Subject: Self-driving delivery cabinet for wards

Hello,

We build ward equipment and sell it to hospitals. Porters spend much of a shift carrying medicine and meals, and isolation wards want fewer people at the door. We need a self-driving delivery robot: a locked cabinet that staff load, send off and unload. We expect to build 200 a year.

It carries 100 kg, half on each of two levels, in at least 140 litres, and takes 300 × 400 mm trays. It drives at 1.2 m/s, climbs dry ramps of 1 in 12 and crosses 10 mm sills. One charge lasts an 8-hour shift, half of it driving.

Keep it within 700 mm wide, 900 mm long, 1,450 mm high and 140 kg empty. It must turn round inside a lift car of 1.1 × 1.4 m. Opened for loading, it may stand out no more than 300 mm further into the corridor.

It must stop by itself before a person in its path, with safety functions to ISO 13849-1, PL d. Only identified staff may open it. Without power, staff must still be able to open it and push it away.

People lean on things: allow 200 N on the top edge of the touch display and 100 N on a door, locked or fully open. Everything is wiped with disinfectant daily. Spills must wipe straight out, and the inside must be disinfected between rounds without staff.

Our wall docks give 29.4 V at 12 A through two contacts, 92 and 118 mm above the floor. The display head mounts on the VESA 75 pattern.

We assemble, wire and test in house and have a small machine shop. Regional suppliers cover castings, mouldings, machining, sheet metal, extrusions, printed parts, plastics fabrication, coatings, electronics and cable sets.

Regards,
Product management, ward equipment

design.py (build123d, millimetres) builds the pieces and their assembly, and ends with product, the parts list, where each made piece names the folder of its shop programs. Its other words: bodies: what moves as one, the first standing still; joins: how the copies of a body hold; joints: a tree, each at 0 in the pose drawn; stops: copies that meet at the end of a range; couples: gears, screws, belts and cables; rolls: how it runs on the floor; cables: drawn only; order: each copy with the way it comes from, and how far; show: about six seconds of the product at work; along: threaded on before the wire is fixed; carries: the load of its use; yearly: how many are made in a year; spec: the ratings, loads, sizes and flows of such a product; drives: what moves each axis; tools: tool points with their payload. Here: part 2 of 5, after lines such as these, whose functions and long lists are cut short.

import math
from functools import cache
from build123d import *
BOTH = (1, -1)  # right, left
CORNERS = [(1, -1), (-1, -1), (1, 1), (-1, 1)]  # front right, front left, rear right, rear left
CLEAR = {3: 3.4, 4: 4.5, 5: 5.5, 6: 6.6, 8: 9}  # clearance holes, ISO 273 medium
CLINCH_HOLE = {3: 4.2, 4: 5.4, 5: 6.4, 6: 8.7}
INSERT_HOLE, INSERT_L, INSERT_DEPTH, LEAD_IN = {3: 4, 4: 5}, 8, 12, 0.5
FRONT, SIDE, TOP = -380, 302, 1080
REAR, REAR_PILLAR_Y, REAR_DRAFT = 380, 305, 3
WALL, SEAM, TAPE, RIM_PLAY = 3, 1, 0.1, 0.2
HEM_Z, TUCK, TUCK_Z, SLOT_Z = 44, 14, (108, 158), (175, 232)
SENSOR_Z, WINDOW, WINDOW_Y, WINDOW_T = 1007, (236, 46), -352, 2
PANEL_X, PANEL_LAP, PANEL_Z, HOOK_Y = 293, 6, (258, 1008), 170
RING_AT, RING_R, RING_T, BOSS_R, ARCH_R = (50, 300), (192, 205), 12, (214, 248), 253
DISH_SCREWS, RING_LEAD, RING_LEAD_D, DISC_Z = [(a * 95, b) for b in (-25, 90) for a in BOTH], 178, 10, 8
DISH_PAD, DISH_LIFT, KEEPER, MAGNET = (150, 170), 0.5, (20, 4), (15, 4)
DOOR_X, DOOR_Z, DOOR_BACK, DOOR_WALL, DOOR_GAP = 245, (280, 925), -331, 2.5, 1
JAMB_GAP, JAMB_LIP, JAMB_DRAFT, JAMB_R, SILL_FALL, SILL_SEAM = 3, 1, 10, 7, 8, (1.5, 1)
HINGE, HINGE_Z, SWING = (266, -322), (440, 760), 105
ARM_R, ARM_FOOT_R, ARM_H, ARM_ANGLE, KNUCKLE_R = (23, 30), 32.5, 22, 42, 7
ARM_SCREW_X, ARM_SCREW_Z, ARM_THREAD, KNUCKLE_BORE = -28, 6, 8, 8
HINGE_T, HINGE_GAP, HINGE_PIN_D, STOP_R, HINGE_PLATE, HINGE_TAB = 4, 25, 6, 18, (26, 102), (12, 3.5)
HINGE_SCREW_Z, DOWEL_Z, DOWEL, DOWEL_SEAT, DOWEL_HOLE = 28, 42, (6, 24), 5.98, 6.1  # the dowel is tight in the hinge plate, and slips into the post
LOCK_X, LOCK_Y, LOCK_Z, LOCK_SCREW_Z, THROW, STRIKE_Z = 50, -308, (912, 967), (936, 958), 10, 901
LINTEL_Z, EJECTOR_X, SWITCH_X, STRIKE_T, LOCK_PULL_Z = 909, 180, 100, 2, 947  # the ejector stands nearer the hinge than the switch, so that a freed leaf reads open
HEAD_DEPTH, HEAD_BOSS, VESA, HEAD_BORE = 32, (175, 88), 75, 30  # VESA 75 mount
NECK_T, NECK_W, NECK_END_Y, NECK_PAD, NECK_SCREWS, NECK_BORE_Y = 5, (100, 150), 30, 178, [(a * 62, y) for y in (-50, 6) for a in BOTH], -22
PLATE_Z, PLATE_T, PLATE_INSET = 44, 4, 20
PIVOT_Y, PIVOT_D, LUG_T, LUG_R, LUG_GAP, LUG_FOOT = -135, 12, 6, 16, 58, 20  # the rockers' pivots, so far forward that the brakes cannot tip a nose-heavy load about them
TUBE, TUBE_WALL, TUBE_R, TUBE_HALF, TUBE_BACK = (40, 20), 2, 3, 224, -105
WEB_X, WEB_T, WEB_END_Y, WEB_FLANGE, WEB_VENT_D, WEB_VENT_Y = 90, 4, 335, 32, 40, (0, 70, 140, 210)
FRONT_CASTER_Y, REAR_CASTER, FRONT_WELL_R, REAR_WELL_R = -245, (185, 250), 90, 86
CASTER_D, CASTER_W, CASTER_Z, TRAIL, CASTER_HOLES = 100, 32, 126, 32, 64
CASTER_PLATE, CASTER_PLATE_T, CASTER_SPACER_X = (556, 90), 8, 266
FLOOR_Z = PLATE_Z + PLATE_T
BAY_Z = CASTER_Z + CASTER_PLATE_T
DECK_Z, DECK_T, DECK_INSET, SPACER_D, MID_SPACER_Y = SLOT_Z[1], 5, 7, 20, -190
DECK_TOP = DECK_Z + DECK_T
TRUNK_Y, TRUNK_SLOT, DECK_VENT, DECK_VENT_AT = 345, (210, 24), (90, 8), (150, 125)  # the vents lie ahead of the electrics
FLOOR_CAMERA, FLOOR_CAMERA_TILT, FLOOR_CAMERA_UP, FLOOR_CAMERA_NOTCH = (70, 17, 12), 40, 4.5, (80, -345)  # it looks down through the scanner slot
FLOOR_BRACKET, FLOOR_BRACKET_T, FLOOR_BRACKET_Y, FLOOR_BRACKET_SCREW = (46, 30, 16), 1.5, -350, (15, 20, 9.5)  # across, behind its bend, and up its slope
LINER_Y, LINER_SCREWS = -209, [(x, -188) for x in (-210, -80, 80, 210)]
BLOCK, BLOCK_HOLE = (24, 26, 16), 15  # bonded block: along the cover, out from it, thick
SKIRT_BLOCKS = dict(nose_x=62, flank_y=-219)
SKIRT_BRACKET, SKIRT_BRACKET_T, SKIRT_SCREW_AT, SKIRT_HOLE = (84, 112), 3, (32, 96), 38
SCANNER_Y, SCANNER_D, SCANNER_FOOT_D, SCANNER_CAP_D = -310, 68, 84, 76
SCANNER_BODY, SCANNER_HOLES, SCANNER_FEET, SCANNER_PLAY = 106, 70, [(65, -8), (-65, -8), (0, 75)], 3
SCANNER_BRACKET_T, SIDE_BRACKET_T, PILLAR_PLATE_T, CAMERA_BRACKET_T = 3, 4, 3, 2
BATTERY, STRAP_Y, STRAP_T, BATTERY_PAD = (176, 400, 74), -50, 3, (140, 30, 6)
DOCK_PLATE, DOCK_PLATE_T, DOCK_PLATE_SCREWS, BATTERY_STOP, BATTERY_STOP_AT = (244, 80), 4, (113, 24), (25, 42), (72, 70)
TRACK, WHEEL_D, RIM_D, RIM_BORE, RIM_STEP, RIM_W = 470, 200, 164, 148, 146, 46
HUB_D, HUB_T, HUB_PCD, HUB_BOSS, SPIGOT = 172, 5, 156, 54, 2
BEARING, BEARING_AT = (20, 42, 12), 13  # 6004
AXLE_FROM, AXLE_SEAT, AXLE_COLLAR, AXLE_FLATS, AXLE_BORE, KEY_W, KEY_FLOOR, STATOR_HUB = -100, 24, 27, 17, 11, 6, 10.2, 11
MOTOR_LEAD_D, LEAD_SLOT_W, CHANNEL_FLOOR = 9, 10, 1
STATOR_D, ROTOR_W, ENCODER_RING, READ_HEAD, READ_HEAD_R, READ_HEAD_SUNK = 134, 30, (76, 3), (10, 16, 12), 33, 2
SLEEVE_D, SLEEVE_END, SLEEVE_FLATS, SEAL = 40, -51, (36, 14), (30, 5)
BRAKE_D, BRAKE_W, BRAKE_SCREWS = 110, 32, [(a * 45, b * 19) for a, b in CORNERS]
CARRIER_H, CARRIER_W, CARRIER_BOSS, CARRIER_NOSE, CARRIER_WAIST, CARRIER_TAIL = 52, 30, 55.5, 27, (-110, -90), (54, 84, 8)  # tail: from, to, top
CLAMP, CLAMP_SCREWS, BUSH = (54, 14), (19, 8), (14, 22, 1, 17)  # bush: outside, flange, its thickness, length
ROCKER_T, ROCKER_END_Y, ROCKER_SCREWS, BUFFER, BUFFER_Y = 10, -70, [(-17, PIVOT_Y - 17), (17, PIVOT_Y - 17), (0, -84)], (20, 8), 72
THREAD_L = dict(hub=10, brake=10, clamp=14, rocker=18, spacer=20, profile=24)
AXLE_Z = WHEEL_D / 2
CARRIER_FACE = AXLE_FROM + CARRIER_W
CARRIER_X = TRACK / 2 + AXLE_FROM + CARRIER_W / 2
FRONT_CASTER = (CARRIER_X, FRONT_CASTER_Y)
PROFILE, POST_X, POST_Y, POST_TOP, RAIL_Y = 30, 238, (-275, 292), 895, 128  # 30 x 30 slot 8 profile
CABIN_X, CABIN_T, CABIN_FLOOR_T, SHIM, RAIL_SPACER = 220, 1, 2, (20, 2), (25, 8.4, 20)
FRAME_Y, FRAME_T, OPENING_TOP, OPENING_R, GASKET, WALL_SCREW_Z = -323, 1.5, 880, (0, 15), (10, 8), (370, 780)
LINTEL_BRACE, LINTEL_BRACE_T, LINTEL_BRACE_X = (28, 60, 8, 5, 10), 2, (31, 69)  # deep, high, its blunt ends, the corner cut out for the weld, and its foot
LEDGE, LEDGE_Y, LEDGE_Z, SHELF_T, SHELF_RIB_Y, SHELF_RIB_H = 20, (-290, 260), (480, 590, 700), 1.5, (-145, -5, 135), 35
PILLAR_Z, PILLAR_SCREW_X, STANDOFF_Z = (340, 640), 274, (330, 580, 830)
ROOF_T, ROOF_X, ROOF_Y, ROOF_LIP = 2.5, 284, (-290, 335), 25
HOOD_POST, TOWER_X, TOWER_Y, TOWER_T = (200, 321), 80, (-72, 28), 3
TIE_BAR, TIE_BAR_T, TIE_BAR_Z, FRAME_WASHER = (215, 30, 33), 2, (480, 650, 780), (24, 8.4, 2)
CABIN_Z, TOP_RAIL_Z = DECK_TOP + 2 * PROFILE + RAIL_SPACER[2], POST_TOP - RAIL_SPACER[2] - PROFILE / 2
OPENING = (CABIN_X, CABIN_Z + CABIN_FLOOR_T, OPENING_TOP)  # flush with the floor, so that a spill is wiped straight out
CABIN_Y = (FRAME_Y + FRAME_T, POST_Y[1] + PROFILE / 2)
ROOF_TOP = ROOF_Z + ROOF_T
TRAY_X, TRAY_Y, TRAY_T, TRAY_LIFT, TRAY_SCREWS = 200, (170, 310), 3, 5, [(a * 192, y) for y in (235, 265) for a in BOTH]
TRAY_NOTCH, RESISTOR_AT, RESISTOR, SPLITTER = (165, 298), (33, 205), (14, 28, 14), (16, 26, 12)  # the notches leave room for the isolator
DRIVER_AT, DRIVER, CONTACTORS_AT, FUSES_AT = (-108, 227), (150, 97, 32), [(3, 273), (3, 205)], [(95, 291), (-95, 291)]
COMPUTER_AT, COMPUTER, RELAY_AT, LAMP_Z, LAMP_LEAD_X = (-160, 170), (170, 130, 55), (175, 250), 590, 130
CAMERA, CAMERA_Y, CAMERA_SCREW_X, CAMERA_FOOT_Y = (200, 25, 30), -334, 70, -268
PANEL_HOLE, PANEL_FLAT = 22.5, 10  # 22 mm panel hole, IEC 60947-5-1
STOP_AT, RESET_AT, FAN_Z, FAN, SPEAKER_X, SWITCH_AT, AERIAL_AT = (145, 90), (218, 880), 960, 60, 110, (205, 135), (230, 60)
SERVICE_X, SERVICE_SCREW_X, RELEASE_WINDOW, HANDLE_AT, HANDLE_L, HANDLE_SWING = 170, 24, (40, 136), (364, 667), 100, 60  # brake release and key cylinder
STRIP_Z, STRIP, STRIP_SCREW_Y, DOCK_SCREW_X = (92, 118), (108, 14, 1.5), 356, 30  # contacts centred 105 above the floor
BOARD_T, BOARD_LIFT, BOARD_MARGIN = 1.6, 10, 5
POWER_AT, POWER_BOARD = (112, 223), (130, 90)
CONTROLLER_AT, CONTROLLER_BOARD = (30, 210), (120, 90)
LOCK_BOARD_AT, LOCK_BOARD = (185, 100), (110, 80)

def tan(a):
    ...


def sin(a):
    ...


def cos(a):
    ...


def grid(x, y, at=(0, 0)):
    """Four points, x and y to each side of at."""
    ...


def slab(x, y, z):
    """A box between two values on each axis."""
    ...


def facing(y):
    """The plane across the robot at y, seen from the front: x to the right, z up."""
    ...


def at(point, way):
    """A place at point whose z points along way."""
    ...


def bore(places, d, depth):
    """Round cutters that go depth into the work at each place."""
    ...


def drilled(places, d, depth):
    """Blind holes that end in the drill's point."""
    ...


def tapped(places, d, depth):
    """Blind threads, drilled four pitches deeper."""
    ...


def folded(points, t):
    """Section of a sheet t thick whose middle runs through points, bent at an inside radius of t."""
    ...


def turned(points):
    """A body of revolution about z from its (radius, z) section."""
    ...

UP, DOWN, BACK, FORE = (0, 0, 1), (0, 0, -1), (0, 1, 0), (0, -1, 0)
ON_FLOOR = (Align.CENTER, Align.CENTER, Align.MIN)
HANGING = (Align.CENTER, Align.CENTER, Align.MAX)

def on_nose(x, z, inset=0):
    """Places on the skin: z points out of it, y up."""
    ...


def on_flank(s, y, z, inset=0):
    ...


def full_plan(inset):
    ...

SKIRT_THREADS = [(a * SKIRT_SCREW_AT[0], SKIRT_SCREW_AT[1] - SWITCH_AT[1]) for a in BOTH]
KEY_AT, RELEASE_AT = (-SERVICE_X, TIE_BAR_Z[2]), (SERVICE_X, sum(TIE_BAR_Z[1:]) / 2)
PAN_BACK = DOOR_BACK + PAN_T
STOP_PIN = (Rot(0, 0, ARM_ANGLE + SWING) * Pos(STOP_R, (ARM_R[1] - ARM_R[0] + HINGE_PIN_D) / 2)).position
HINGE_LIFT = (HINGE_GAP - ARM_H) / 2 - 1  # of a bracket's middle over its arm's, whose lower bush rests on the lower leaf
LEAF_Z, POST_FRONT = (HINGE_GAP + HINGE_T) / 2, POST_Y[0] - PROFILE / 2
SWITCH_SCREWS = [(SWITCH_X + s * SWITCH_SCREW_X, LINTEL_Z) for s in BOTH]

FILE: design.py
def hinge_arm_outline():
    """A gooseneck about the hinge pin that swings round the pillar's edge."""
    half, root = (ARM_R[1] - ARM_R[0]) / 2, PAN_BACK - HINGE[1]
    polar = lambda r, a: (r * cos(a), r * sin(a))
    edge = lambda r, side: polar(r, ARM_ANGLE + side * math.degrees(math.asin(half / r)))
    foot = lambda r: (-math.sqrt(r * r - root * root), root)
    with BuildSketch() as s:
        with BuildLine():
            ThreePointArc(foot(ARM_FOOT_R), polar(ARM_R[1] + 0.5, 120), edge(ARM_R[1], -1))
            Line(edge(ARM_R[1], -1), edge(KNUCKLE_R, -1))
            ThreePointArc(edge(KNUCKLE_R, -1), polar(KNUCKLE_R, ARM_ANGLE + 180), edge(KNUCKLE_R, 1))
            Line(edge(KNUCKLE_R, 1), edge(ARM_R[0], 1))
            ThreePointArc(edge(ARM_R[0], 1), polar(ARM_R[0], 120), foot(ARM_R[0]))
            Line(foot(ARM_R[0]), foot(ARM_FOOT_R))
        make_face()
        for corner, r in ((edge(ARM_R[1], -1), 11.5), (edge(ARM_R[0], 1), 3.5), (edge(KNUCKLE_R, 1), 3.5), (edge(KNUCKLE_R, -1), 3.5)):
            fillet(s.vertices().sort_by_distance(corner)[0], r)
    return s.sketch


ARM_SCREWS = [at((ARM_SCREW_X, PAN_BACK - HINGE[1], s * ARM_SCREW_Z), FORE) for s in BOTH]


def make_hinge_arm():
    with BuildPart() as p:
        extrude(hinge_arm_outline(), ARM_H / 2, both=True)
        Cylinder(KNUCKLE_BORE / 2, ARM_H, mode=Mode.SUBTRACT)
        chamfer(p.edges().filter_by(GeomType.CIRCLE).filter_by(lambda e: abs(e.radius - KNUCKLE_BORE / 2) < 0.01), LEAD_IN)
        add(tapped(ARM_SCREWS, 4, ARM_THREAD), mode=Mode.SUBTRACT)
    return p.part


DOWELS, LEAF_HOLES = [(0, s * DOWEL_Z) for s in BOTH], [(0, 0), (STOP_PIN.X, STOP_PIN.Y)]


def make_hinge_plate():
    """The back of a hinge's U-bracket, z = 0 on the post. Two dowels locate it there, and the tabs of its two leaves stand in its slots."""
    with BuildPart() as p:
        with BuildSketch():
            RectangleRounded(*HINGE_PLATE, 3)
            with Locations([(0, s * LEAF_Z) for s in BOTH]):
                Rectangle(HINGE_TAB[0] + 0.2, HINGE_T + 0.2, mode=Mode.SUBTRACT)
            for points, d in (([(0, s * HINGE_SCREW_Z) for s in BOTH], CLEAR[5]), (DOWELS, DOWEL_SEAT)):
                with Locations(points):
                    Circle(d / 2, mode=Mode.SUBTRACT)
        extrude(amount=HINGE_T)
    return p.part


def make_hinge_leaf():
    """About the hinge pin. One lies under the arm and one over it, so that pin and stop are held at both ends; turned over, it serves the left side."""
    x, back, tip = POST_X - HINGE[0], POST_FRONT - HINGE_T - HINGE[1], KNUCKLE_R + 0.5
    left, right = x - HINGE_PLATE[0] / 2, x + HINGE_PLATE[0] / 2
    with BuildPart() as p:
        with BuildSketch():
            Polygon((left, back), (left, 1.5), (-30, 1.5), (-24, -0.8), (-10, -0.8), (-5, -6), (2.5, -6), (tip, -1), (tip, 6), (right, back), align=None)
            with Locations((x, back)):
                Rectangle(*HINGE_TAB, align=(Align.CENTER, Align.MIN))
            with Locations(LEAF_HOLES):
                Circle(HINGE_PIN_D / 2, mode=Mode.SUBTRACT)
        extrude(amount=HINGE_T / 2, both=True)
    return p.part


# ---------------------------------------------------------------- Chassis

SPACERS = grid(POST_X, RAIL_Y) + [(0, MID_SPACER_Y)]
SHORT_SPACERS = [(s * x, y) for x, y in ((CASTER_SPACER_X, REAR_CASTER[1]), (CARRIER_X, BUFFER_Y)) for s in BOTH]  # two on the caster plate, two over the rockers' buffers
CASTERS = [(s * x, y) for x, y in (FRONT_CASTER, REAR_CASTER) for s in BOTH]
FRONT_BLOCKS = [on_nose(s * SKIRT_BLOCKS["nose_x"], FLOOR_Z, TUCK + WALL + TAPE) for s in BOTH] + [on_flank(s, SKIRT_BLOCKS["flank_y"], FLOOR_Z, TUCK + WALL) for s in BOTH]
BLOCK_SCREWS = [tuple((place * Pos(0, 0, -BLOCK_HOLE)).position)[:2] for place in FRONT_BLOCKS]
SCANNER_SCREWS = [(x, SCANNER_Y + y) for x, y in SCANNER_FEET]
SIDE_BRACKET_SCREWS = [(s * (PANEL_X - 22), RING_AT[0] + b * 70) for s in BOTH for b in BOTH]
FLOOR_BRACKET_FEET = [(s * FLOOR_BRACKET_SCREW[0], FLOOR_BRACKET_Y + FLOOR_BRACKET_SCREW[1]) for s in BOTH]


def make_bottom_plate():
    with BuildPart() as p:
        with BuildSketch():
            add(full_plan(PLATE_INSET))
            with Locations([(s * (TRACK / 2 + 25), 0) for s in BOTH]):
                RectangleRounded(122, WHEEL_D + 4, 10, mode=Mode.SUBTRACT)
            with Locations([(s * (TRACK / 2 + CARRIER_FACE + 26), 0) for s in BOTH]):
                RectangleRounded(60, 90, 6, mode=Mode.SUBTRACT)
            for points, d in ((CASTERS[:2], 2 * FRONT_WELL_R), (CASTERS[2:], 2 * REAR_WELL_R), (SPACERS, CLEAR[8]), (SCANNER_SCREWS, 5), (BLOCK_SCREWS, CLEAR[4])):
                with Locations(points):
                    Circle(d / 2, mode=Mode.SUBTRACT)
        extrude(amount=PLATE_T)
    return p.part


def make_cross_tube():
    """Lies flat along x, and leads the load of the front spacers to the pivot lugs."""
    with BuildPart() as p:
        with BuildSketch(Plane.YZ):
            with Locations((0, TUBE[1] / 2)):
                RectangleRounded(*TUBE, TUBE_R)
                RectangleRounded(TUBE[0] - 2 * TUBE_WALL, TUBE[1] - 2 * TUBE_WALL, TUBE_R - TUBE_WALL, mode=Mode.SUBTRACT)
        extrude(amount=TUBE_HALF, both=True)
    return p.part


def make_pivot_lug():
    """About the pivot, x to the rear: it stands on the cross tube, and behind that on the bottom plate."""
    plate, tube, back = FLOOR_Z - AXLE_Z, FLOOR_Z + TUBE[1] - AXLE_Z, TUBE_BACK - PIVOT_Y
    with BuildPart() as p:
        with BuildSketch() as s:
            Polygon((back, plate), (back + LUG_FOOT, plate), (back + LUG_FOOT, tube), (LUG_R, LUG_R), (-LUG_R, LUG_R), (-LUG_R, -LUG_R), (back - TUBE[0], tube), (back, tube), align=None)
            fillet(s.vertices().group_by(Axis.Y)[-1], LUG_R)
            Circle(PIVOT_D / 2, mode=Mode.SUBTRACT)
        extrude(amount=LUG_T / 2, both=True)
    return p.part


WEB_H = CASTER_Z - FLOOR_Z
WEB_THREADS = [at((DOCK_PLATE_SCREWS[0], WEB_END_Y, s * DOCK_PLATE_SCREWS[1]), BACK) for s in BOTH]


def make_web():
    """One wall of the battery's tunnel, from its middle height; turned over, it serves the left side. Its holes air the pack."""
    t = WEB_T
    with BuildPart() as p:
        extrude(folded([(WEB_X + t / 2, TUBE_BACK), (WEB_X + t / 2, WEB_END_Y - t / 2), (WEB_X + WEB_FLANGE, WEB_END_Y - t / 2)], t), WEB_H / 2, both=True)
        with BuildSketch(Plane.YZ.offset(WEB_X)):
            with Locations([(y, 0) for y in WEB_VENT_Y]):
                Circle(WEB_VENT_D / 2)
        extrude(amount=t, mode=Mode.SUBTRACT)
        add(bore(WEB_THREADS, 5, t), mode=Mode.SUBTRACT)
    return p.part


CASTER_THREADS = [q for s in BOTH for q in grid(CASTER_HOLES / 2, CASTER_HOLES / 2, (s * REAR_CASTER[0], 0))]
UNIT_THREADS = [(x, y - REAR_CASTER[1]) for x, y in TRAY_SCREWS]


def make_caster_plate():
    """Bridges the webs; it carries the rear casters, the electronics tray and, on two spacers, the rear of the deck."""
    with BuildPart() as p:
        with BuildSketch():
            RectangleRounded(*CASTER_PLATE, 5)
            for points, d in ((CASTER_THREADS, 6), (UNIT_THREADS, 5), ([(s * CASTER_SPACER_X, 0) for s in BOTH], CLEAR[8])):
                with Locations(points):
                    Circle(d / 2, mode=Mode.SUBTRACT)
        extrude(amount=CASTER_PLATE_T)
    return p.part


def make_battery_strap():
    """Welded across the webs; the battery squeezes a foam pad under it, and one under the caster plate, by a third."""
    with BuildPart() as p:
        with BuildSketch():
            RectangleRounded(2 * (WEB_X + WEB_T) + 12, BATTERY_PAD[1], 3)
        extrude(amount=STRAP_T)
    return p.part


def make_skirt_bracket():
    """Welded on the bottom plate's rear edge, it carries the rear skirt and, over the caster's sweep, the isolator or the socket; the hole has a flat against turning."""
    with BuildPart() as p:
        with BuildSketch() as s:
            with Locations((0, PLATE_Z - SWITCH_AT[1])):
                Rectangle(*SKIRT_BRACKET, align=(Align.CENTER, Align.MIN))
            fillet(s.vertices().group_by(Axis.Y)[-1], 5)
            Circle(PANEL_HOLE / 2, mode=Mode.SUBTRACT)
            with Locations((0, PANEL_FLAT + 0.1)):
                Rectangle(PANEL_HOLE, 3, align=(Align.CENTER, Align.MIN))
            with Locations(SKIRT_THREADS):
                Circle(2, mode=Mode.SUBTRACT)
        extrude(amount=-SKIRT_BRACKET_T)
    return p.part


SPACER_L, SHORT_SPACER_L, SPACER_CHAMFER = DECK_Z - FLOOR_Z, DECK_Z - BAY_Z, 1


def spacer(length):
    r, c = SPACER_D / 2, SPACER_CHAMFER
    with BuildPart() as p:
        add(turned([(0, 0), (r - c, 0), (r, c), (r, length - c), (r - c, length), (0, length)]))
        add(tapped([at((0, 0, 0), DOWN), Pos(0, 0, length)], 8, THREAD_L["spacer"]), mode=Mode.SUBTRACT)
    return p.part


def make_deck_spacer():
    return spacer(SPACER_L)


def make_short_spacer():
    return spacer(SHORT_SPACER_L)


def make_deck():
    with BuildPart() as p:
        with BuildSketch():
            add(full_plan(DECK_INSET))
            with Locations((0, TRUNK_Y)):
                SlotOverall(*TRUNK_SLOT, mode=Mode.SUBTRACT)
            with Locations([(s * DECK_VENT_AT[0], DECK_VENT_AT[1]) for s in BOTH]):
                with GridLocations(0, 20, 1, 4):
                    SlotOverall(*DECK_VENT, mode=Mode.SUBTRACT)
            with Locations((0, FLOOR_CAMERA_NOTCH[1])):
                RectangleRounded(FLOOR_CAMERA_NOTCH[0], 50, 3, align=(Align.CENTER, Align.MAX), mode=Mode.SUBTRACT)
            for points, d in ((SPACERS + SHORT_SPACERS, CLEAR[8]), (LINER_SCREWS + FLOOR_BRACKET_FEET, 4), (SIDE_BRACKET_SCREWS, 5)):
                with Locations(points):
                    Circle(d / 2, mode=Mode.SUBTRACT)
        extrude(amount=DECK_T)
    return p.part


FLOOR_BRACKET_SLOPE = Pos(0, FLOOR_BRACKET_Y, DECK_TOP) * Rot(90 + FLOOR_CAMERA_TILT, 0, 0)
FLOOR_CAMERA_AT = FLOOR_BRACKET_SLOPE * Pos(0, FLOOR_CAMERA_UP)  # the middle of its back. It sees the floor from 0.07 to 1.17 m ahead of the bumper
FLOOR_CAMERA_HOLES = [(s * FLOOR_BRACKET_SCREW[0], FLOOR_BRACKET_SCREW[2] - FLOOR_CAMERA_UP) for s in BOTH]
FLOOR_CAMERA_SCREWS = [FLOOR_CAMERA_AT * at((x, y, -FLOOR_BRACKET_T), DOWN) for x, y in FLOOR_CAMERA_HOLES]


def make_floor_camera_bracket():
    """A foot on the deck, bent up over the notch in its nose; the camera hangs under the slope."""
    (wide, foot, slope), t = FLOOR_BRACKET, FLOOR_BRACKET_T
    top, level = (FLOOR_BRACKET_SLOPE * Pos(0, slope, -t / 2)).position, DECK_TOP + t / 2
    knee = top.Y + (top.Z - level) * tan(FLOOR_CAMERA_TILT)
    with BuildPart() as p:
        extrude(Plane.YZ * folded([(top.Y, top.Z), (knee, level), (FLOOR_BRACKET_Y + foot, level)], t), wide / 2, both=True)
        add(bore([Pos(x, y, DECK_TOP + t) for x, y in FLOOR_BRACKET_FEET], CLEAR[4], t) + bore(FLOOR_CAMERA_SCREWS, CLEAR[3], t), mode=Mode.SUBTRACT)
    return p.part


def make_scanner_bracket():
    with BuildPart() as p:
        with BuildSketch():
            with Locations((0, 18)):
                RectangleRounded(150, 136, 8)
            with Locations(grid(SCANNER_HOLES / 2, SCANNER_HOLES / 2) + SCANNER_FEET):
                Circle(CLEAR[5] / 2, mode=Mode.SUBTRACT)
        extrude(amount=SCANNER_BRACKET_T)
    return p.part


def make_side_bracket():
    """About the ring's centre, from the back of the side panel."""
    t, low, half, top = SIDE_BRACKET_T, DECK_TOP - RING_AT[1], DISH_SCREWS[0][0] + 15, DISH_SCREWS[-1][1] + 15
    with BuildPart() as p:
        extrude(Plane.YZ * folded([(low + t / 2, -34), (low + t / 2, -t / 2), (top, -t / 2)], t), half, both=True)
        with BuildSketch():
            with Locations((0, 32)):
                RectangleRounded(2 * half - 60, 96, 12)
            with Locations(DISH_SCREWS):
                Circle(2)
        extrude(amount=-t, mode=Mode.SUBTRACT)
        add(bore([at((y - RING_AT[0], low + t, x - PANEL_X), BACK) for x, y in SIDE_BRACKET_SCREWS[:2]], CLEAR[5], t), mode=Mode.SUBTRACT)
    return p.part


# ---------------------------------------------------------------- Drive units: z runs outward along the axle, y up


def on_hub(s):
    return Location(Plane((s * TRACK / 2, 0, AXLE_Z), x_dir=(0, s, 0), z_dir=(s, 0, 0)))


BEARING_END = BEARING_AT + BEARING[2]
HUB_FACE = RIM_W / 2 + HUB_T
HUB_HOLES = [(HUB_PCD / 2 * cos(a), HUB_PCD / 2 * sin(a)) for a in range(0, 360, 60)]
CAP_END, CAP_D, LEAD_SLOT = HUB_FACE + 7, 60, (-BEARING_AT - 1, CHANNEL_FLOOR + 3)
SHANK_R, JOURNAL_R, STATOR_SEAT_R = BEARING[0] / 2 - 0.02, BEARING[0] / 2 - 0.005, AXLE_SEAT / 2 + 0.02  # f7 under the seal; g6, as the inner rings stand still under the load and slide on by hand; 0.04 tight
COLLAR_END = BEARING_AT - 0.2  # the wheel floats by this much between the axle's two shoulders, so the covers cannot nip the bearings
AXLE_SECTION = [(SHANK_R - 1, AXLE_FROM), (SHANK_R, AXLE_FROM + 1), (SHANK_R, -BEARING_END - 2), (JOURNAL_R, -BEARING_END - 1), (JOURNAL_R, -BEARING_AT),
                (STATOR_SEAT_R - LEAD_IN, -BEARING_AT), (STATOR_SEAT_R, LEAD_IN - BEARING_AT), (STATOR_SEAT_R, STATOR_HUB),
                (AXLE_COLLAR / 2, STATOR_HUB), (AXLE_COLLAR / 2, COLLAR_END), (JOURNAL_R, COLLAR_END), (JOURNAL_R, BEARING_END - 1), (JOURNAL_R - 1, BEARING_END)]
AXLE_BORE_L, KEYWAY = 2 - AXLE_FROM, (-BEARING_END, STATOR_HUB - 2)


def make_axle():
    """The motor's cable comes in through the bore, and out through a slot opposite the keyway; the seal runs on an unbroken shank."""
    with BuildPart() as p:
        add(turned([(0, AXLE_FROM), *AXLE_SECTION, (0, BEARING_END)]))
        add(drilled([at((0, 0, AXLE_FROM), DOWN)], AXLE_BORE, AXLE_BORE_L), mode=Mode.SUBTRACT)
        add([slab((-15, 15), y, (AXLE_FROM, CARRIER_FACE)) for y in ((AXLE_FLATS / 2, 15), (-15, -AXLE_FLATS / 2))], mode=Mode.SUBTRACT)
        for floor, (start, end), width, way in ((KEY_FLOOR, KEYWAY, KEY_W, 1), (0, LEAD_SLOT, LEAD_SLOT_W, -1)):
            with BuildSketch(Plane.YZ.offset(floor)):
                with Locations((0, (start + end) / 2)):
                    SlotOverall(end - start, width, rotation=90)
            extrude(amount=15 * way, mode=Mode.SUBTRACT)
    return p.part


RIM_END = RIM_W / 2
RIM_OUTSIDE = [(RIM_D / 2 - LEAD_IN, -RIM_END), (RIM_D / 2, LEAD_IN - RIM_END), (RIM_D / 2, RIM_END - LEAD_IN), (RIM_D / 2 - LEAD_IN, RIM_END)]
RIM_INSIDE = [(RIM_BORE / 2 + LEAD_IN, -RIM_END), (RIM_BORE / 2, LEAD_IN - RIM_END), (RIM_BORE / 2, ROTOR_W / 2), (RIM_STEP / 2, ROTOR_W / 2), (RIM_STEP / 2, RIM_END - LEAD_IN), (RIM_STEP / 2 + LEAD_IN, RIM_END)]
RIM_THREADS = [at((x, y, s * RIM_END), (0, 0, s)) for s in BOTH for x, y in HUB_HOLES]


def make_hub_rim():
    with BuildPart() as p:
        add(turned([*RIM_OUTSIDE, *reversed(RIM_INSIDE)]))
        add(tapped(RIM_THREADS, 4, THREAD_L["hub"]), mode=Mode.SUBTRACT)
    return p.part


def cover_inside(spigot):
    """The side of a hub cover that looks at the stator, from the bearing seat out to the rim; z is the distance from the tread's middle."""
    c, r, face, seat = LEAD_IN, spigot / 2 - 0.02, RIM_W / 2, BEARING[1] / 2 - 0.01  # N7, as the outer ring turns under the load
    return [(seat, BEARING_END), (seat, BEARING_AT + c), (seat + c, BEARING_AT), (HUB_BOSS / 2 - c, BEARING_AT), (HUB_BOSS / 2, BEARING_AT + c),
            (HUB_BOSS / 2, face - SPIGOT), (r - c, face - SPIGOT), (r, face - SPIGOT + c), (r, face), (HUB_D / 2, face)]


OUTER_COVER_OUTSIDE = [(HUB_D / 2, HUB_FACE - 1), (HUB_D / 2 - 1, HUB_FACE), (CAP_D / 2, HUB_FACE), (CAP_D / 2, CAP_END - 1), (CAP_D / 2 - 1, CAP_END)]

INNER_COVER_OUTSIDE = [(HUB_D / 2, HUB_FACE - 1), (HUB_D / 2 - 1, HUB_FACE), (SLEEVE_D / 2, HUB_FACE), (SLEEVE_D / 2, -SLEEVE_END - 1), (SLEEVE_D / 2 - 1, -SLEEVE_END)]
RELIEF_R, RELIEF_END = 14.25, BEARING_END + 2
SEAL_SEAT = [(SEAL[0] / 2 + LEAD_IN, -SLEEVE_END), (SEAL[0] / 2, -SLEEVE_END - LEAD_IN), (SEAL[0] / 2, -SLEEVE_END - SEAL[1]), (RELIEF_R, -SLEEVE_END - SEAL[1])]


def make_outer_hub_cover():
    with BuildPart() as p:
        add(turned([*cover_inside(RIM_STEP), *OUTER_COVER_OUTSIDE, (0, CAP_END), (0, RELIEF_END), (RELIEF_R, RELIEF_END), (RELIEF_R, BEARING_END)]))
        add(bore([Pos(x, y, HUB_FACE) for x, y in HUB_HOLES], CLEAR[4], HUB_T), mode=Mode.SUBTRACT)
    return p.part


def make_inner_hub_cover():
    """Drawn as the outer one, and turned round on the axle. The brake disc sits on the sleeve's flats."""
    flats, length = SLEEVE_FLATS
    with BuildPart() as p:
        add(turned([*cover_inside(RIM_BORE), *INNER_COVER_OUTSIDE, *SEAL_SEAT, (RELIEF_R, BEARING_END)]))
        add(bore([Pos(x, y, HUB_FACE) for x, y in HUB_HOLES], CLEAR[4], HUB_T), mode=Mode.SUBTRACT)
        add([slab((-25, 25), y, (-SLEEVE_END - length, -SLEEVE_END)) for y in ((flats / 2, 25), (-25, -flats / 2))], mode=Mode.SUBTRACT)
    return p.part


CARRIER_R, CLAMP_GAP, AXLE_PLAY = 4, 0.5, 0.06
CLAMP_HOLES = grid(*reversed(CLAMP_SCREWS))
CLAMP_SEAT, CLAMP_ROOM, AXLE_SLOT = AXLE_FLATS / 2 - CLAMP_GAP, CLAMP[0] + 2, BEARING[0] + AXLE_PLAY
BRAKE_THREADS = [at((s * CARRIER_W / 2, y, z), (s, 0, 0)) for s in BOTH for y, z in BRAKE_SCREWS]


def carrier_outline():
    boss, arm, nose, (wide, narrow) = CARRIER_BOSS / 2, CARRIER_W / 2, PIVOT_Y - CARRIER_NOSE, CARRIER_WAIST
    half = [(boss, nose), (boss, wide), (arm, narrow), (arm, CARRIER_TAIL[1])]
    with BuildSketch() as s:
        Polygon(*half, *[(-x, y) for x, y in reversed(half)], align=None)
        fillet(s.vertices().filter_by_position(Axis.Y, wide - 1, narrow + 1), 12)
        fillet(s.vertices().group_by(Axis.Y)[0] + s.vertices().group_by(Axis.Y)[-1], CARRIER_R)
    return s.sketch


def make_carrier():
    """The rocker's body, about the axle: pivot boss in front, buffers on its tail. With threads for the brake in both faces it serves both sides."""
    wide = (-CARRIER_W, CARRIER_W)
    with BuildPart() as p:
        extrude(carrier_outline(), CARRIER_H / 2, both=True)
        for y, floor in (((-CLAMP_ROOM / 2, CLAMP_ROOM / 2), CLAMP_SEAT), ((-AXLE_SLOT / 2, AXLE_SLOT / 2), -AXLE_FLATS / 2), (CARRIER_TAIL[:2], CARRIER_TAIL[2])):
            add(slab(wide, y, (floor, CARRIER_H)), mode=Mode.SUBTRACT)
        with Locations((0, PIVOT_Y, 0)):
            Cylinder(BUSH[0] / 2, CARRIER_BOSS, rotation=(0, 90, 0), mode=Mode.SUBTRACT)
        chamfer(p.edges().filter_by(GeomType.CIRCLE).filter_by(lambda e: abs(e.radius - BUSH[0] / 2) < 0.01), LEAD_IN)
        add(tapped([Pos(x, y, CLAMP_SEAT) for x, y in CLAMP_HOLES], 6, THREAD_L["clamp"]), mode=Mode.SUBTRACT)
        add(tapped([Pos(x, y, CARRIER_H / 2) for x, y in ROCKER_SCREWS], 8, THREAD_L["rocker"]), mode=Mode.SUBTRACT)
        add(tapped(BRAKE_THREADS, 4, THREAD_L["brake"]), mode=Mode.SUBTRACT)
    return p.part


def make_axle_clamp():
    with BuildPart() as p:
        Box(CARRIER_W, *CLAMP, align=ON_FLOOR)
        add(bore([Pos(x, y, CLAMP[1]) for x, y in CLAMP_HOLES], CLEAR[6], CLAMP[1]), mode=Mode.SUBTRACT)
    return p.part


ROCKER_THREADS = grid(CASTER_HOLES / 2, CASTER_HOLES / 2, (0, FRONT_CASTER[1]))


def make_rocker_plate():
    """Screwed on the carrier, it reaches straight forward to a caster."""
    y, pad, boss = FRONT_CASTER[1], CASTER_HOLES / 2 + 10, CARRIER_BOSS / 2
    half = [(pad, y - pad), (pad, y + pad), (boss, PIVOT_Y - CARRIER_NOSE), (boss, CARRIER_WAIST[0]), (CARRIER_W / 2, ROCKER_END_Y)]
    with BuildPart() as p:
        with BuildSketch() as s:
            Polygon(*half, *[(-u, v) for u, v in reversed(half)], align=None)
            fillet(s.vertices(), 8)
            for points, d in ((ROCKER_THREADS, 6), (ROCKER_SCREWS, CLEAR[8])):
                with Locations(points):
                    Circle(d / 2, mode=Mode.SUBTRACT)
        extrude(amount=ROCKER_T / 2, both=True)
    return p.part


def rock_until(z, level):
    """The angle at which the rear edge of a buffer's face, z over the axle, comes to level."""
    reach = BUFFER_Y + BUFFER[0] / 2 - 2 - PIVOT_Y
    return round(math.degrees(math.asin((level - AXLE_Z) / math.hypot(reach, z)) - math.atan2(z, reach)), 1)


ROCK = rock_until(-CARRIER_H / 2 - BUFFER[1], FLOOR_Z), rock_until(CARRIER_TAIL[2] + BUFFER[1], BAY_Z)


# ---------------------------------------------------------------- Frame and cabin

SLOT_HALF = [(4.1, 15), (4.1, 12.8), (8.25, 12.8), (8.25, 10.3), (4, 6)]
PROFILE_SIDE = [(14, 15), *SLOT_HALF, *[(-x, y) for x, y in reversed(SLOT_HALF)], (-14, 15)]
PROFILE_OUTLINE = [q for turn in (lambda x, y: (x, y), lambda x, y: (-y, x), lambda x, y: (-x, -y), lambda x, y: (y, -x)) for q in (turn(*u) for u in PROFILE_SIDE)]
PROFILE_CORE = 6.8
POST_L, SIDE_RAIL_L, CROSS_RAIL_L = POST_TOP - DECK_TOP, POST_Y[1] - POST_Y[0] - PROFILE, 2 * POST_X + PROFILE
SIDE_RAIL_Y, RAIL_Z = POST_Y[0] + PROFILE / 2, (DECK_TOP + PROFILE / 2, TOP_RAIL_Z)
POSTS = [(s * POST_X, y) for y in POST_Y for s in BOTH]


def across(*heights):
    return [at((0, PROFILE / 2, z), BACK) for z in heights]


PROFILE_CROSS_D = 8.2
POST_DRILLING = across(*[z - DECK_TOP for z in RAIL_Z]), [Pos(0, 0, POST_L)]
SIDE_RAIL_DRILLING = across(*[s * RAIL_Y - SIDE_RAIL_Y for s in BOTH]), [at((0, 0, 0), DOWN), Pos(0, 0, SIDE_RAIL_L)]
CROSS_RAIL_DRILLING = across(PROFILE / 2, CROSS_RAIL_L - PROFILE / 2), []
POST_DOWEL_HOLES = across(*[z + HINGE_LIFT + by - DECK_TOP for z in HINGE_Z for _, by in DOWELS])


def profile_bar(length, cross_holes, threads):
    """A length of slot profile along z, drilled through along y, with M8 threads in its ends."""
    with BuildPart() as p:
        with BuildSketch():
            Polygon(*PROFILE_OUTLINE, align=None)
            Circle(PROFILE_CORE / 2, mode=Mode.SUBTRACT)
        extrude(amount=length)
        add(bore(cross_holes, PROFILE_CROSS_D, PROFILE) + bore(threads, 8, THREAD_L["profile"]), mode=Mode.SUBTRACT)
    return p.part


def make_post():
    """All four are drilled for the hinges' dowels, so that any serves in front."""
    with BuildPart() as p:
        add(profile_bar(POST_L, *POST_DRILLING))
        add(bore(POST_DOWEL_HOLES, DOWEL_HOLE, PROFILE), mode=Mode.SUBTRACT)
    return p.part


def make_side_rail():
    return profile_bar(SIDE_RAIL_L, *SIDE_RAIL_DRILLING)


def make_cross_rail():
    return profile_bar(CROSS_RAIL_L, *CROSS_RAIL_DRILLING)


WALL_SCREWS = [(y, z) for y in POST_Y for z in WALL_SCREW_Z]
LAMP_AT = Location(Plane((0, CABIN_Y[1] - CABIN_FLOOR_T, LAMP_Z), x_dir=UP, z_dir=BACK))  # upright on the back wall, it lights the room over the shelf and under it
LAMP_SCREWS, GROMMET_HOLE = [(s * 156, 0) for s in BOTH], 14


def make_cabin_floor():
    """Floor and back wall in one, welded watertight to the walls and the door frame. The floor has no hole, and lies on two cross rails."""
    t = CABIN_FLOOR_T
    behind = Pos(0, 0, -CABIN_Z) * LAMP_AT * Pos(0, 0, t)
    with BuildPart() as p:
        extrude(Plane.YZ * folded([(CABIN_Y[0], t / 2), (CABIN_Y[1] - t / 2, t / 2), (CABIN_Y[1] - t / 2, POST_TOP - CABIN_Z)], t), CABIN_X, both=True)
        add(bore([behind * Pos(x, y) for x, y in LAMP_SCREWS], CLINCH_HOLE[4], t) + bore([behind * Pos(LAMP_LEAD_X, 0)], GROMMET_HOLE, t), mode=Mode.SUBTRACT)
    return p.part


def make_cabin_wall():
    with BuildPart() as p:
        with BuildSketch():
            with Locations((CABIN_Y[0], CABIN_Z)):
                Rectangle(CABIN_Y[1] - CABIN_Y[0], POST_TOP - CABIN_Z, align=Align.MIN)
            with Locations(WALL_SCREWS):
                Circle(CLEAR[5] / 2, mode=Mode.SUBTRACT)
        extrude(amount=CABIN_T)
    return p.part


def make_cabin_ceiling():
    with BuildPart() as p:
        with BuildSketch():
            with Locations((0, CABIN_Y[0])):
                Rectangle(2 * CABIN_X, CABIN_Y[1] - CABIN_Y[0] - CABIN_FLOOR_T, align=(Align.CENTER, Align.MIN))
        extrude(amount=-CABIN_T)
    return p.part


def opening(grow):
    x, low, high = OPENING
    with BuildSketch() as s:
        with Locations((0, (low + high) / 2)):
            Rectangle(2 * (x + grow), high - low + 2 * grow)
        if OPENING_R[0] + grow > 0:  # the opening itself is square below
            fillet(s.vertices().group_by(Axis.Y)[0], OPENING_R[0] + grow)
        fillet(s.vertices().group_by(Axis.Y)[-1], OPENING_R[1] + grow)
    return s.sketch


def make_door_frame():
    """The cabin's front, seen from the front. Its lintel carries the locks, ejectors and switches; its edges are notched for the hinges and their stop pins, and for a straight driver to the hinges' screws."""
    half = DOOR_X + JAMB_GAP
    with BuildPart() as p:
        with BuildSketch():
            with Locations((0, DOOR_Z[0] - 12)):
                RectangleRounded(2 * half, DOOR_Z[1] - DOOR_Z[0] + 20, 5, align=(Align.CENTER, Align.MIN))
            with Locations((0, LOCK_Z[1] + 5)):
                RectangleRounded(2 * LOCK_X + 50, 60, 5, align=(Align.CENTER, Align.MAX))
            add(opening(0), mode=Mode.SUBTRACT)
            with Locations([(s * half, z) for s in BOTH for z in HINGE_Z]):
                RectangleRounded(30, HINGE_GAP + 2 * HINGE_T + 5, 2, mode=Mode.SUBTRACT)
                RectangleRounded(12, 130, 2, mode=Mode.SUBTRACT)
            with Locations([(s * half, z + HINGE_LIFT + a * HINGE_SCREW_Z) for s, a in CORNERS for z in HINGE_Z]):
                SlotCenterToCenter(2 * (half - POST_X), 8, mode=Mode.SUBTRACT)
            with Locations([(s * LOCK_X, STRIKE_Z + 1) for s in BOTH]):
                RectangleRounded(32, 8, 2, mode=Mode.SUBTRACT)
            with Locations([(s * EJECTOR_X, LINTEL_Z) for s in BOTH]):
                Circle(4.2, mode=Mode.SUBTRACT)
            with Locations([(s * LOCK_X, z) for s in BOTH for z in LOCK_SCREW_Z] + [(s * x, z) for s in BOTH for x, z in SWITCH_SCREWS]):
                Circle(CLEAR[3] / 2, mode=Mode.SUBTRACT)
        extrude(amount=-FRAME_T)
    return p.part


def make_lintel_brace():
    """Welded behind the lintel and on the cabin's ceiling, one on each side of a lock, against a pull on a locked door."""
    (deep, high, end, cut, foot), t = LINTEL_BRACE, LINTEL_BRACE_T
    with BuildPart() as p:
        extrude(facing(0) * folded([(0, high), (0, t / 2), (foot, t / 2)], t), deep, dir=BACK)
        with BuildSketch(Plane.YZ):
            Polygon((cut, 0), (deep, 0), (deep, end), (end, high), (0, high), (0, cut), (cut, cut), align=None)
        extrude(amount=2 * foot, both=True, mode=Mode.INTERSECT)
    return p.part


def make_door_gasket():
    """Drawn at its free thickness: the shut doors squeeze it by 31%, at about 5 kPa."""
    with BuildPart() as p:
        with BuildSketch():
            add(opening(2 + GASKET[0]))
            add(opening(2), mode=Mode.SUBTRACT)
        extrude(amount=GASKET[1])
    return p.part


def angle_bar(length, deep=LEDGE):
    """Along y, with its corner on the axis and its legs toward -x and -z."""
    t = SHELF_T
    with BuildPart() as p:
        extrude(Plane.XZ * folded([(-LEDGE, -t / 2), (-t / 2, -t / 2), (-t / 2, -deep)], t), length / 2, both=True)
    return p.part


def make_shelf_ledge():
    return angle_bar(LEDGE_Y[1] - LEDGE_Y[0])


def make_shelf_rib():
    return angle_bar(2 * (CABIN_X - LEDGE - 4), SHELF_RIB_H)


def make_shelf():
    """Its turned-down edges drop over the ends of the ledges."""
    t, (a, b) = SHELF_T, (LEDGE_Y[0] - 3, LEDGE_Y[1] + 3)
    with BuildPart() as p:
        extrude(Plane.YZ * folded([(a, -LEDGE), (a, t / 2), (b, t / 2), (b, -LEDGE)], t), OPENING[0] - 1, both=True)
    return p.part


def make_pillar_plate():
    span = PILLAR_SCREW_X - POST_X
    with BuildPart() as p:
        with BuildSketch():
            RectangleRounded(span + 24, 24, 3)
            with Locations((-span / 2, 0)):
                Circle(CLEAR[5] / 2, mode=Mode.SUBTRACT)
            with Locations((span / 2, 0)):
                Circle(CLEAR[4] / 2, mode=Mode.SUBTRACT)
        extrude(amount=PILLAR_PLATE_T / 2, both=True)
    return p.part


# ---------------------------------------------------------------- Trays and brackets of the electrics


def board_holes(size, centre=(0, 0)):
    return grid(size[0] / 2 - BOARD_MARGIN, size[1] / 2 - BOARD_MARGIN, centre)


DRIVER_HOLES = grid(DRIVER[0] / 2 - 6, DRIVER[1] / 2 - 14)
CONTACTOR_HOLES, FUSE_HOLES, RAIL_HOLES, RESISTOR_HOLES = [(0, s * 26) for s in BOTH], [(s * 38, 0) for s in BOTH], [(s * 30, 0) for s in BOTH], [(0, s * 20) for s in BOTH]
COMPUTER_HOLES = grid(COMPUTER[0] / 2 - 20, COMPUTER[1] / 2 + 7)
shifted = lambda points, by: [(x + by[0], y + by[1]) for x, y in points]
TRAY_NUTS = (shifted(DRIVER_HOLES, DRIVER_AT) + [q for k in CONTACTORS_AT for q in shifted(CONTACTOR_HOLES, k)] + [q for k in FUSES_AT for q in shifted(FUSE_HOLES, k)]
             + shifted(RESISTOR_HOLES, RESISTOR_AT))
TOWER_RAIL_Y = (TOWER_Y[0] + PROFILE / 2, TOWER_Y[1] - PROFILE / 2)
TOWER_FEET, TOWER_RAIL_ENDS = ([(s * x, y) for y in TOWER_RAIL_Y for s in BOTH] for x in (TOWER_X + 18, POST_X))
CAMERA_FEET = [(s * CAMERA_SCREW_X, CAMERA_FOOT_Y + 20) for s in BOTH]
ROOF_NUTS = shifted(COMPUTER_HOLES, COMPUTER_AT) + CAMERA_FEET + shifted(RAIL_HOLES, RELAY_AT)
ROOF_STANDOFFS = board_holes(CONTROLLER_BOARD, CONTROLLER_AT) + board_holes(LOCK_BOARD, LOCK_BOARD_AT)
HOOD_POSTS = [(s * HOOD_POST[0], HOOD_POST[1]) for s in BOTH]
TIE_FACE_Y = CABIN_Y[1] + TIE_BAR[2]
SERVICE_SCREWS = grid(SERVICE_SCREW_X, TIE_BAR_Z[2] - RELEASE_AT[1], RELEASE_AT) + [(KEY_AT[0] + s * SERVICE_SCREW_X, KEY_AT[1]) for s in BOTH]


def make_electronics_tray():
    with BuildPart() as p:
        with BuildSketch():
            with Locations((0, sum(TRAY_Y) / 2)):
                RectangleRounded(2 * TRAY_X, TRAY_Y[1] - TRAY_Y[0], 5)
            with Locations([(s * TRAY_X, TRAY_Y[1]) for s in BOTH]):
                RectangleRounded(2 * (TRAY_X - TRAY_NOTCH[0]), 2 * (TRAY_Y[1] - TRAY_NOTCH[1]), 3, mode=Mode.SUBTRACT)
            for points, d in ((TRAY_SCREWS, CLEAR[5]), (TRAY_NUTS, CLINCH_HOLE[4]), (board_holes(POWER_BOARD, POWER_AT), CLINCH_HOLE[3])):
                with Locations(points):
                    Circle(d / 2, mode=Mode.SUBTRACT)
        extrude(amount=-TRAY_T)
    return p.part


def make_roof_tray():
    t, x = ROOF_T, ROOF_X - ROOF_T / 2
    with BuildPart() as p:
        extrude(facing(ROOF_Y[0]) * folded([(-x, ROOF_LIP), (-x, t / 2), (x, t / 2), (x, ROOF_LIP)], t), ROOF_Y[1] - ROOF_Y[0], dir=BACK)
        for points, d in ((POSTS + TOWER_RAIL_ENDS, CLEAR[8]), (TOWER_FEET, CLEAR[5]), (ROOF_NUTS, CLINCH_HOLE[4]), (ROOF_STANDOFFS, CLINCH_HOLE[3]), (HOOD_POSTS, CLEAR[4])):
            add(bore([Pos(u, v, t) for u, v in points], d, t), mode=Mode.SUBTRACT)
    return p.part


def make_tie_bar():
    """Stands off the rear posts; the rising cables are tied to its holes, and the upper two carry the brake release and the key cylinder."""
    (half, height, depth), t = TIE_BAR, TIE_BAR_T
    end, top = POST_X + 12, depth - t / 2
    with BuildPart() as p:
        extrude(folded([(-end, t / 2), (-half, t / 2), (-half, top), (half, top), (half, t / 2), (end, t / 2)], t), height / 2, both=True)
        add(bore([at((x, depth, 0), BACK) for x in [POST_X, -POST_X, *range(-130, 131, 20)]], CLEAR[5], depth), mode=Mode.SUBTRACT)
        add(bore([at((s * SERVICE_X + a * SERVICE_SCREW_X, depth, 0), BACK) for s, a in CORNERS], CLINCH_HOLE[4], t), mode=Mode.SUBTRACT)
    return p.part


def make_neck_tower():
    """Carries the hood, and through it the neck, on two cross rails under the roof tray."""
    t, x, end, top = TOWER_T, TOWER_X + TOWER_T / 2, TOWER_X + 28, TOP - WALL - ROOF_TOP
    with BuildPart() as p:
        extrude(facing(TOWER_Y[0]) * folded([(-end, t / 2), (-x, t / 2), (-x, top - t / 2), (x, top - t / 2), (x, t / 2), (end, t / 2)], t), TOWER_Y[1] - TOWER_Y[0], dir=BACK)
        for points, d in ((NECK_SCREWS, CLINCH_HOLE[6]), (TOWER_FEET, CLEAR[5]), ([(0, NECK_BORE_Y)], HEAD_BORE)):
            add(bore([Pos(u, v, top) for u, v in points], d, top), mode=Mode.SUBTRACT)
    return p.part


CAMERA_Z = SENSOR_Z - CAMERA[2] / 2
KEY_LEAD_HOLES = [at((s * LOCK_X, CAMERA_FOOT_Y + CAMERA_BRACKET_T / 2, LOCK_PULL_Z - ROOF_TOP), BACK) for s in BOTH]


def make_camera_bracket():
    """The key's Bowden cables run straight through its upright into the locks"""
    t, top = CAMERA_BRACKET_T, CAMERA_Z - ROOF_TOP
    with BuildPart() as p:
        extrude(Plane.YZ * folded([(CAMERA_Y - 11, top - t / 2), (CAMERA_FOOT_Y, top - t / 2), (CAMERA_FOOT_Y, t / 2), (CAMERA_FOOT_Y + 30, t / 2)], t), CAMERA_SCREW_X + 15, both=True)
        add(bore([Pos(x, y, t) for x, y in CAMERA_FEET], CLEAR[4], t) + bore([Pos(s * CAMERA_SCREW_X, CAMERA_Y, top) for s in BOTH], CLEAR[3], t), mode=Mode.SUBTRACT)
        add(bore(KEY_LEAD_HOLES, GROMMET_HOLE, t), mode=Mode.SUBTRACT)
    return p.part


STRIP_SCREWS = [at((s * STRIP[0] / 2, STRIP_SCREW_Y, z), (s, 0, 0)) for z in STRIP_Z for s in BOTH]
DOCK_Z, DOCK_BACK, DOCK_FACE, DOCK_H, DOCK_CHAMFER = sum(STRIP_Z) / 2, WEB_END_Y + DOCK_PLATE_T, REAR - 1, 50, 1
DOCK_FEET = [(s * DOCK_SCREW_X, DOCK_Z) for s in BOTH]
DOCK_HOLES = STRIP_SCREWS + [at((x, DOCK_BACK, z), FORE) for x, z in DOCK_FEET]
DOCK_PLATE_HOLES = grid(*DOCK_PLATE_SCREWS, (0, FLOOR_Z + WEB_H / 2))
BATTERY_STOPS = [(s * BATTERY_STOP_AT[0], BATTERY_STOP_AT[1]) for s in BOTH]


def make_dock_plate():
    """Shuts the battery's tunnel, seen from the front: two buffers on it hold the pack, and the dock block bears on it with its whole back."""
    with BuildPart() as p:
        with BuildSketch():
            with Locations((0, DOCK_Z + DOCK_H / 2)):
                RectangleRounded(*DOCK_PLATE, 5, align=(Align.CENTER, Align.MAX))
            for points, d in ((DOCK_PLATE_HOLES, CLEAR[5]), (DOCK_FEET, CLEAR[4]), (BATTERY_STOPS, CLEAR[6])):
                with Locations(points):
                    Circle(d / 2, mode=Mode.SUBTRACT)
        extrude(amount=-DOCK_PLATE_T)
    return p.part


def make_dock_block():
    """Insulates the two charging strips, and stands through the rear skirt."""
    half = STRIP[0] / 2
    with BuildPart() as p:
        add(slab((-half, half), (DOCK_BACK, DOCK_FACE), (DOCK_Z - DOCK_H / 2, DOCK_Z + DOCK_H / 2)))
        chamfer(p.edges().filter_by(Axis.Z).group_by(Axis.Y)[-1], DOCK_CHAMFER)
        add(drilled(DOCK_HOLES, INSERT_HOLE[4], INSERT_DEPTH), mode=Mode.SUBTRACT)
    return p.part


def make_charging_strip():
    """From the middle of the block's face."""
    (length, height, t), screw = STRIP, STRIP_SCREW_Y - DOCK_FACE
    x = (length + t) / 2
    with BuildPart() as p:
        extrude(folded([(-x, screw - 7), (-x, t / 2), (x, t / 2), (x, screw - 7)], t), height / 2, both=True)
        add(bore([at((length, screw, 0), (1, 0, 0))], CLEAR[4], 2 * length), mode=Mode.SUBTRACT)
    return p.part


def bare_board(size):
    with BuildPart() as p:
        with BuildSketch():
            Rectangle(*size)
            with Locations(board_holes(size)):
                Circle(1.6, mode=Mode.SUBTRACT)
        extrude(amount=BOARD_T)
    return p.part


def make_power_board():
    return bare_board(POWER_BOARD)


def make_controller_board():
    return bare_board(CONTROLLER_BOARD)


def make_lock_board():
    return bare_board(LOCK_BOARD)


# ---------------------------------------------------------------- Standard parts

CAP_HEAD = {3: (5.5, 3, 2.5), 4: (7, 4, 3), 5: (8.5, 5, 4), 6: (10, 6, 5), 8: (13, 8, 6)}  # across, high, key
BUTTON_HEAD = {3: (5.7, 1.65, 2), 4: (7.6, 2.2, 2.5), 5: (9.5, 2.75, 3), 6: (10.5, 3.3, 4), 8: (14, 4.4, 5)}


@cache
def make_screw(standard, d, length):
    tip = [(0, -length), (d / 2 - 0.4, -length), (d / 2, 0.4 - length), (d / 2, 0)]
    if standard == "TAPPING":
        return turned([(0, -length), (0.4, -length), (d / 2, 0.8 * d - length), (d / 2, 0), (4, 0), (4, 2), (2.6, 3.5), (0, 3.5)])
    if standard == "ISO10642":
        with BuildPart() as p:
            add(turned([*tip[:3], (d / 2, -0.62 * d), (1.12 * d, 0), (0, 0)]))
            with BuildSketch():
                RegularPolygon(BUTTON_HEAD[d][2] / 2, 6, major_radius=False)
            extrude(amount=-0.35 * d, mode=Mode.SUBTRACT)
        return p.part
    across, high, key = (CAP_HEAD if standard == "ISO4762" else BUTTON_HEAD)[d]
    r = across / 2
    head = [(r, 0), (r, 0.9 * high), (0.9 * r, high)] if standard == "ISO4762" else [(r, 0), (r, 0.15 * high), (0.9 * r, 0.4 * high), (0.65 * key, high)]
    with BuildPart() as p:
        add(turned([*tip, *head, (0, high)]))
        with BuildSketch(Plane.XY.offset(high)):
            RegularPolygon(key / 2, 6, major_radius=False)
        extrude(amount=-0.55 * high, mode=Mode.SUBTRACT)
    return p.part


@cache
def make_ring(outside, inside, length):
    return turned([(inside / 2, 0), (outside / 2, 0), (outside / 2, length), (inside / 2, length)])


def make_eased_ring(outside, inside, length, c=0.6):
    """A ring whose edges are broken, so that it seats against a turned shoulder."""
    with BuildPart() as p:
        add(make_ring(outside, inside, length))
        chamfer(p.edges().filter_by(GeomType.CIRCLE), c)
    return p.part


def make_nut(d, flats, high):
    with BuildPart() as p:
        with BuildSketch():
            RegularPolygon(flats / 2, 6, major_radius=False)
            Circle(d / 2, mode=Mode.SUBTRACT)
        extrude(amount=high)
    return p.part


def make_lock_nut(d, flats, high, overall):
    """With a nylon insert."""
    with BuildPart() as p:
        add(make_nut(d, flats, high))
        add(turned([(d / 2, high), (0.47 * flats, high), (0.4 * flats, overall), (d / 2, overall)]))
    return p.part


def make_clinch_nut(d, across, high):
    shank = CLINCH_HOLE[d] / 2
    return turned([(d / 2, -0.9), (shank, -0.9), (shank, 0), (across / 2, 0), (across / 2, high), (d / 2, high)])


def make_insert(d, length):
    return turned([(d / 2, -length), (d / 2 + 0.5, -length), (d / 2 + 0.5, 0), (d / 2, 0)])


def make_slot_nut(d):
    """Slot 8; z = 0 is the face of the profile, which runs along y. The spring ball that keeps it where it is put is left out"""
    half = [(3.9, -0.5), (3.9, -2.2), (7.8, -2.2), (7.8, -4.5), (4.8, -7.5)]
    with BuildPart() as p:
        with BuildSketch(Plane.XZ):
            Polygon(*half, *[(-x, z) for x, z in reversed(half)], align=None)
        extrude(amount=d + 3, both=True)
        Cylinder(d / 2, 20, mode=Mode.SUBTRACT)
    return p.part


def make_foam(size):
    with BuildPart() as p:
        Box(*size, align=ON_FLOOR)
    return p.part


def make_bush(inside, outside, flange, flange_t, length):
    """The flange stands on z = 0; the sleeve is sold oversize, for an H7 bore."""
    seat = outside / 2 + 0.02
    return turned([(inside / 2, flange_t - length), (seat, flange_t - length), (seat, 0), (flange / 2, 0), (flange / 2, flange_t), (inside / 2, flange_t)])


PIVOT_L, PIVOT_THREAD = LUG_GAP + 2 * LUG_T, 16


def make_pivot_pin():
    """ISO 7379 shoulder screw, from its shoulder's end; f9 in the reamed lugs."""
    r, top = PIVOT_D / 2 - 0.02, PIVOT_L + 9
    with BuildPart() as p:
        add(turned([(0, -PIVOT_THREAD), (4.2, -PIVOT_THREAD), (5, 0.8 - PIVOT_THREAD), (5, 0), (r - 0.3, 0), (r, 0.3), (r, PIVOT_L), (9, PIVOT_L), (9, top), (0, top)]))
        with BuildSketch(Plane.XY.offset(top)):
            RegularPolygon(3, 6, major_radius=False)
        extrude(amount=-5, mode=Mode.SUBTRACT)
    return p.part


CLIP_T, HINGE_GRIP = 0.7, HINGE_GAP + 2 * HINGE_T + 0.3


def make_hinge_pin():
    """A clevis pin, from under its head, with a groove for a DIN 6799 clip."""
    r, groove = HINGE_PIN_D / 2 - 0.02, -HINGE_GRIP - CLIP_T - 0.05
    return turned([(0, groove - 2), (r - LEAD_IN, groove - 2), (r, groove - 1.5), (r, groove), (2.5, groove), (2.5, -HINGE_GRIP), (r, -HINGE_GRIP), (r, 0), (4.5, 0), (4.5, 2), (0, 2)])


def make_dowel(d, length):
    with BuildPart() as p:
        Cylinder(d / 2, length, align=ON_FLOOR)
        chamfer(p.edges().filter_by(GeomType.CIRCLE), d / 10)
    return p.part


def make_clip():
    with BuildPart() as p:
        with BuildSketch():
            Circle(5.5)
            Circle(2.5, mode=Mode.SUBTRACT)
            Polygon((0, -1.2), (6, -3.6), (6, 3.6), (0, 1.2), align=None, mode=Mode.SUBTRACT)
        extrude(amount=CLIP_T)
    return p.part


def make_buffer():
    return turned([(0, 0), (BUFFER[0] / 2, 0), (BUFFER[0] / 2 - 2, BUFFER[1]), (0, BUFFER[1])])


def make_keeper():
    """The steel disc that a magnet pulls on, countersunk for its screw."""
    r, t = KEEPER[0] / 2, KEEPER[1]
    return turned([(CLEAR[4] / 2, 0), (r, 0), (r, t), (4.5, t), (CLEAR[4] / 2, t - 4.5 + CLEAR[4] / 2)])


def make_shim():
    """Slotted toward -x, so that it slides over a screw that is already started."""
    with BuildPart() as p:
        with BuildSketch():
            RectangleRounded(SHIM[0], SHIM[0], 2)
            SlotCenterPoint((-SHIM[0] / 2, 0), (0, 0), CLEAR[5], mode=Mode.SUBTRACT)
        extrude(amount=SHIM[1])
    return p.part


STANDOFF_L = REAR - WALL - CABIN_Y[1]


def make_hex_standoff(stud):
    with BuildPart() as p:
        with BuildSketch():
            RegularPolygon(5, 6, major_radius=False)
        extrude(amount=STANDOFF_L)
        Cylinder(2.5, stud, align=HANGING)
        add(bore([Pos(0, 0, STANDOFF_L)], 5, 12), mode=Mode.SUBTRACT)
    return p.part


def make_grommet(length, width, sheet):
    """For a slot or hole of that size in a sheet that lies on z = 0."""
    with BuildPart() as p:
        for low, high, grow, mode in ((-1.5, 0, 2, Mode.ADD), (0, sheet, 0, Mode.ADD), (sheet, sheet + 1.5, 2, Mode.ADD), (-1.5, sheet + 1.5, -6, Mode.SUBTRACT)):
            with BuildSketch(Plane.XY.offset(low)):
                if length > width:
                    SlotOverall(length + grow, width + grow)
                else:
                    Circle((width + grow) / 2)
            extrude(amount=high - low, mode=mode)
    return p.part


# ---------------------------------------------------------------- Bought units

SOCKET_H = 6


def sockets(points, top, size=(10, 8)):
    """Keyed sockets that stand on a unit's lid."""
    return [slab((x - size[0] / 2, x + size[0] / 2), (y - size[1] / 2, y + size[1] / 2), (top, top + SOCKET_H)) for x, y in points]


def make_caster_plate_and_race():
    with BuildPart() as p:
        with BuildSketch(Plane.XY.offset(CASTER_Z)):
            RectangleRounded(CASTER_HOLES + 16, CASTER_HOLES + 16, 8)
            with Locations(grid(CASTER_HOLES / 2, CASTER_HOLES / 2)):
                Circle(CLEAR[6] / 2, mode=Mode.SUBTRACT)
        extrude(amount=-3)
        add(turned([(0, CASTER_Z - 3), (28, CASTER_Z - 3), (26, CASTER_Z - 9), (12, CASTER_Z - 9), (12, CASTER_Z - 14), (0, CASTER_Z - 14)]))
    return p.part
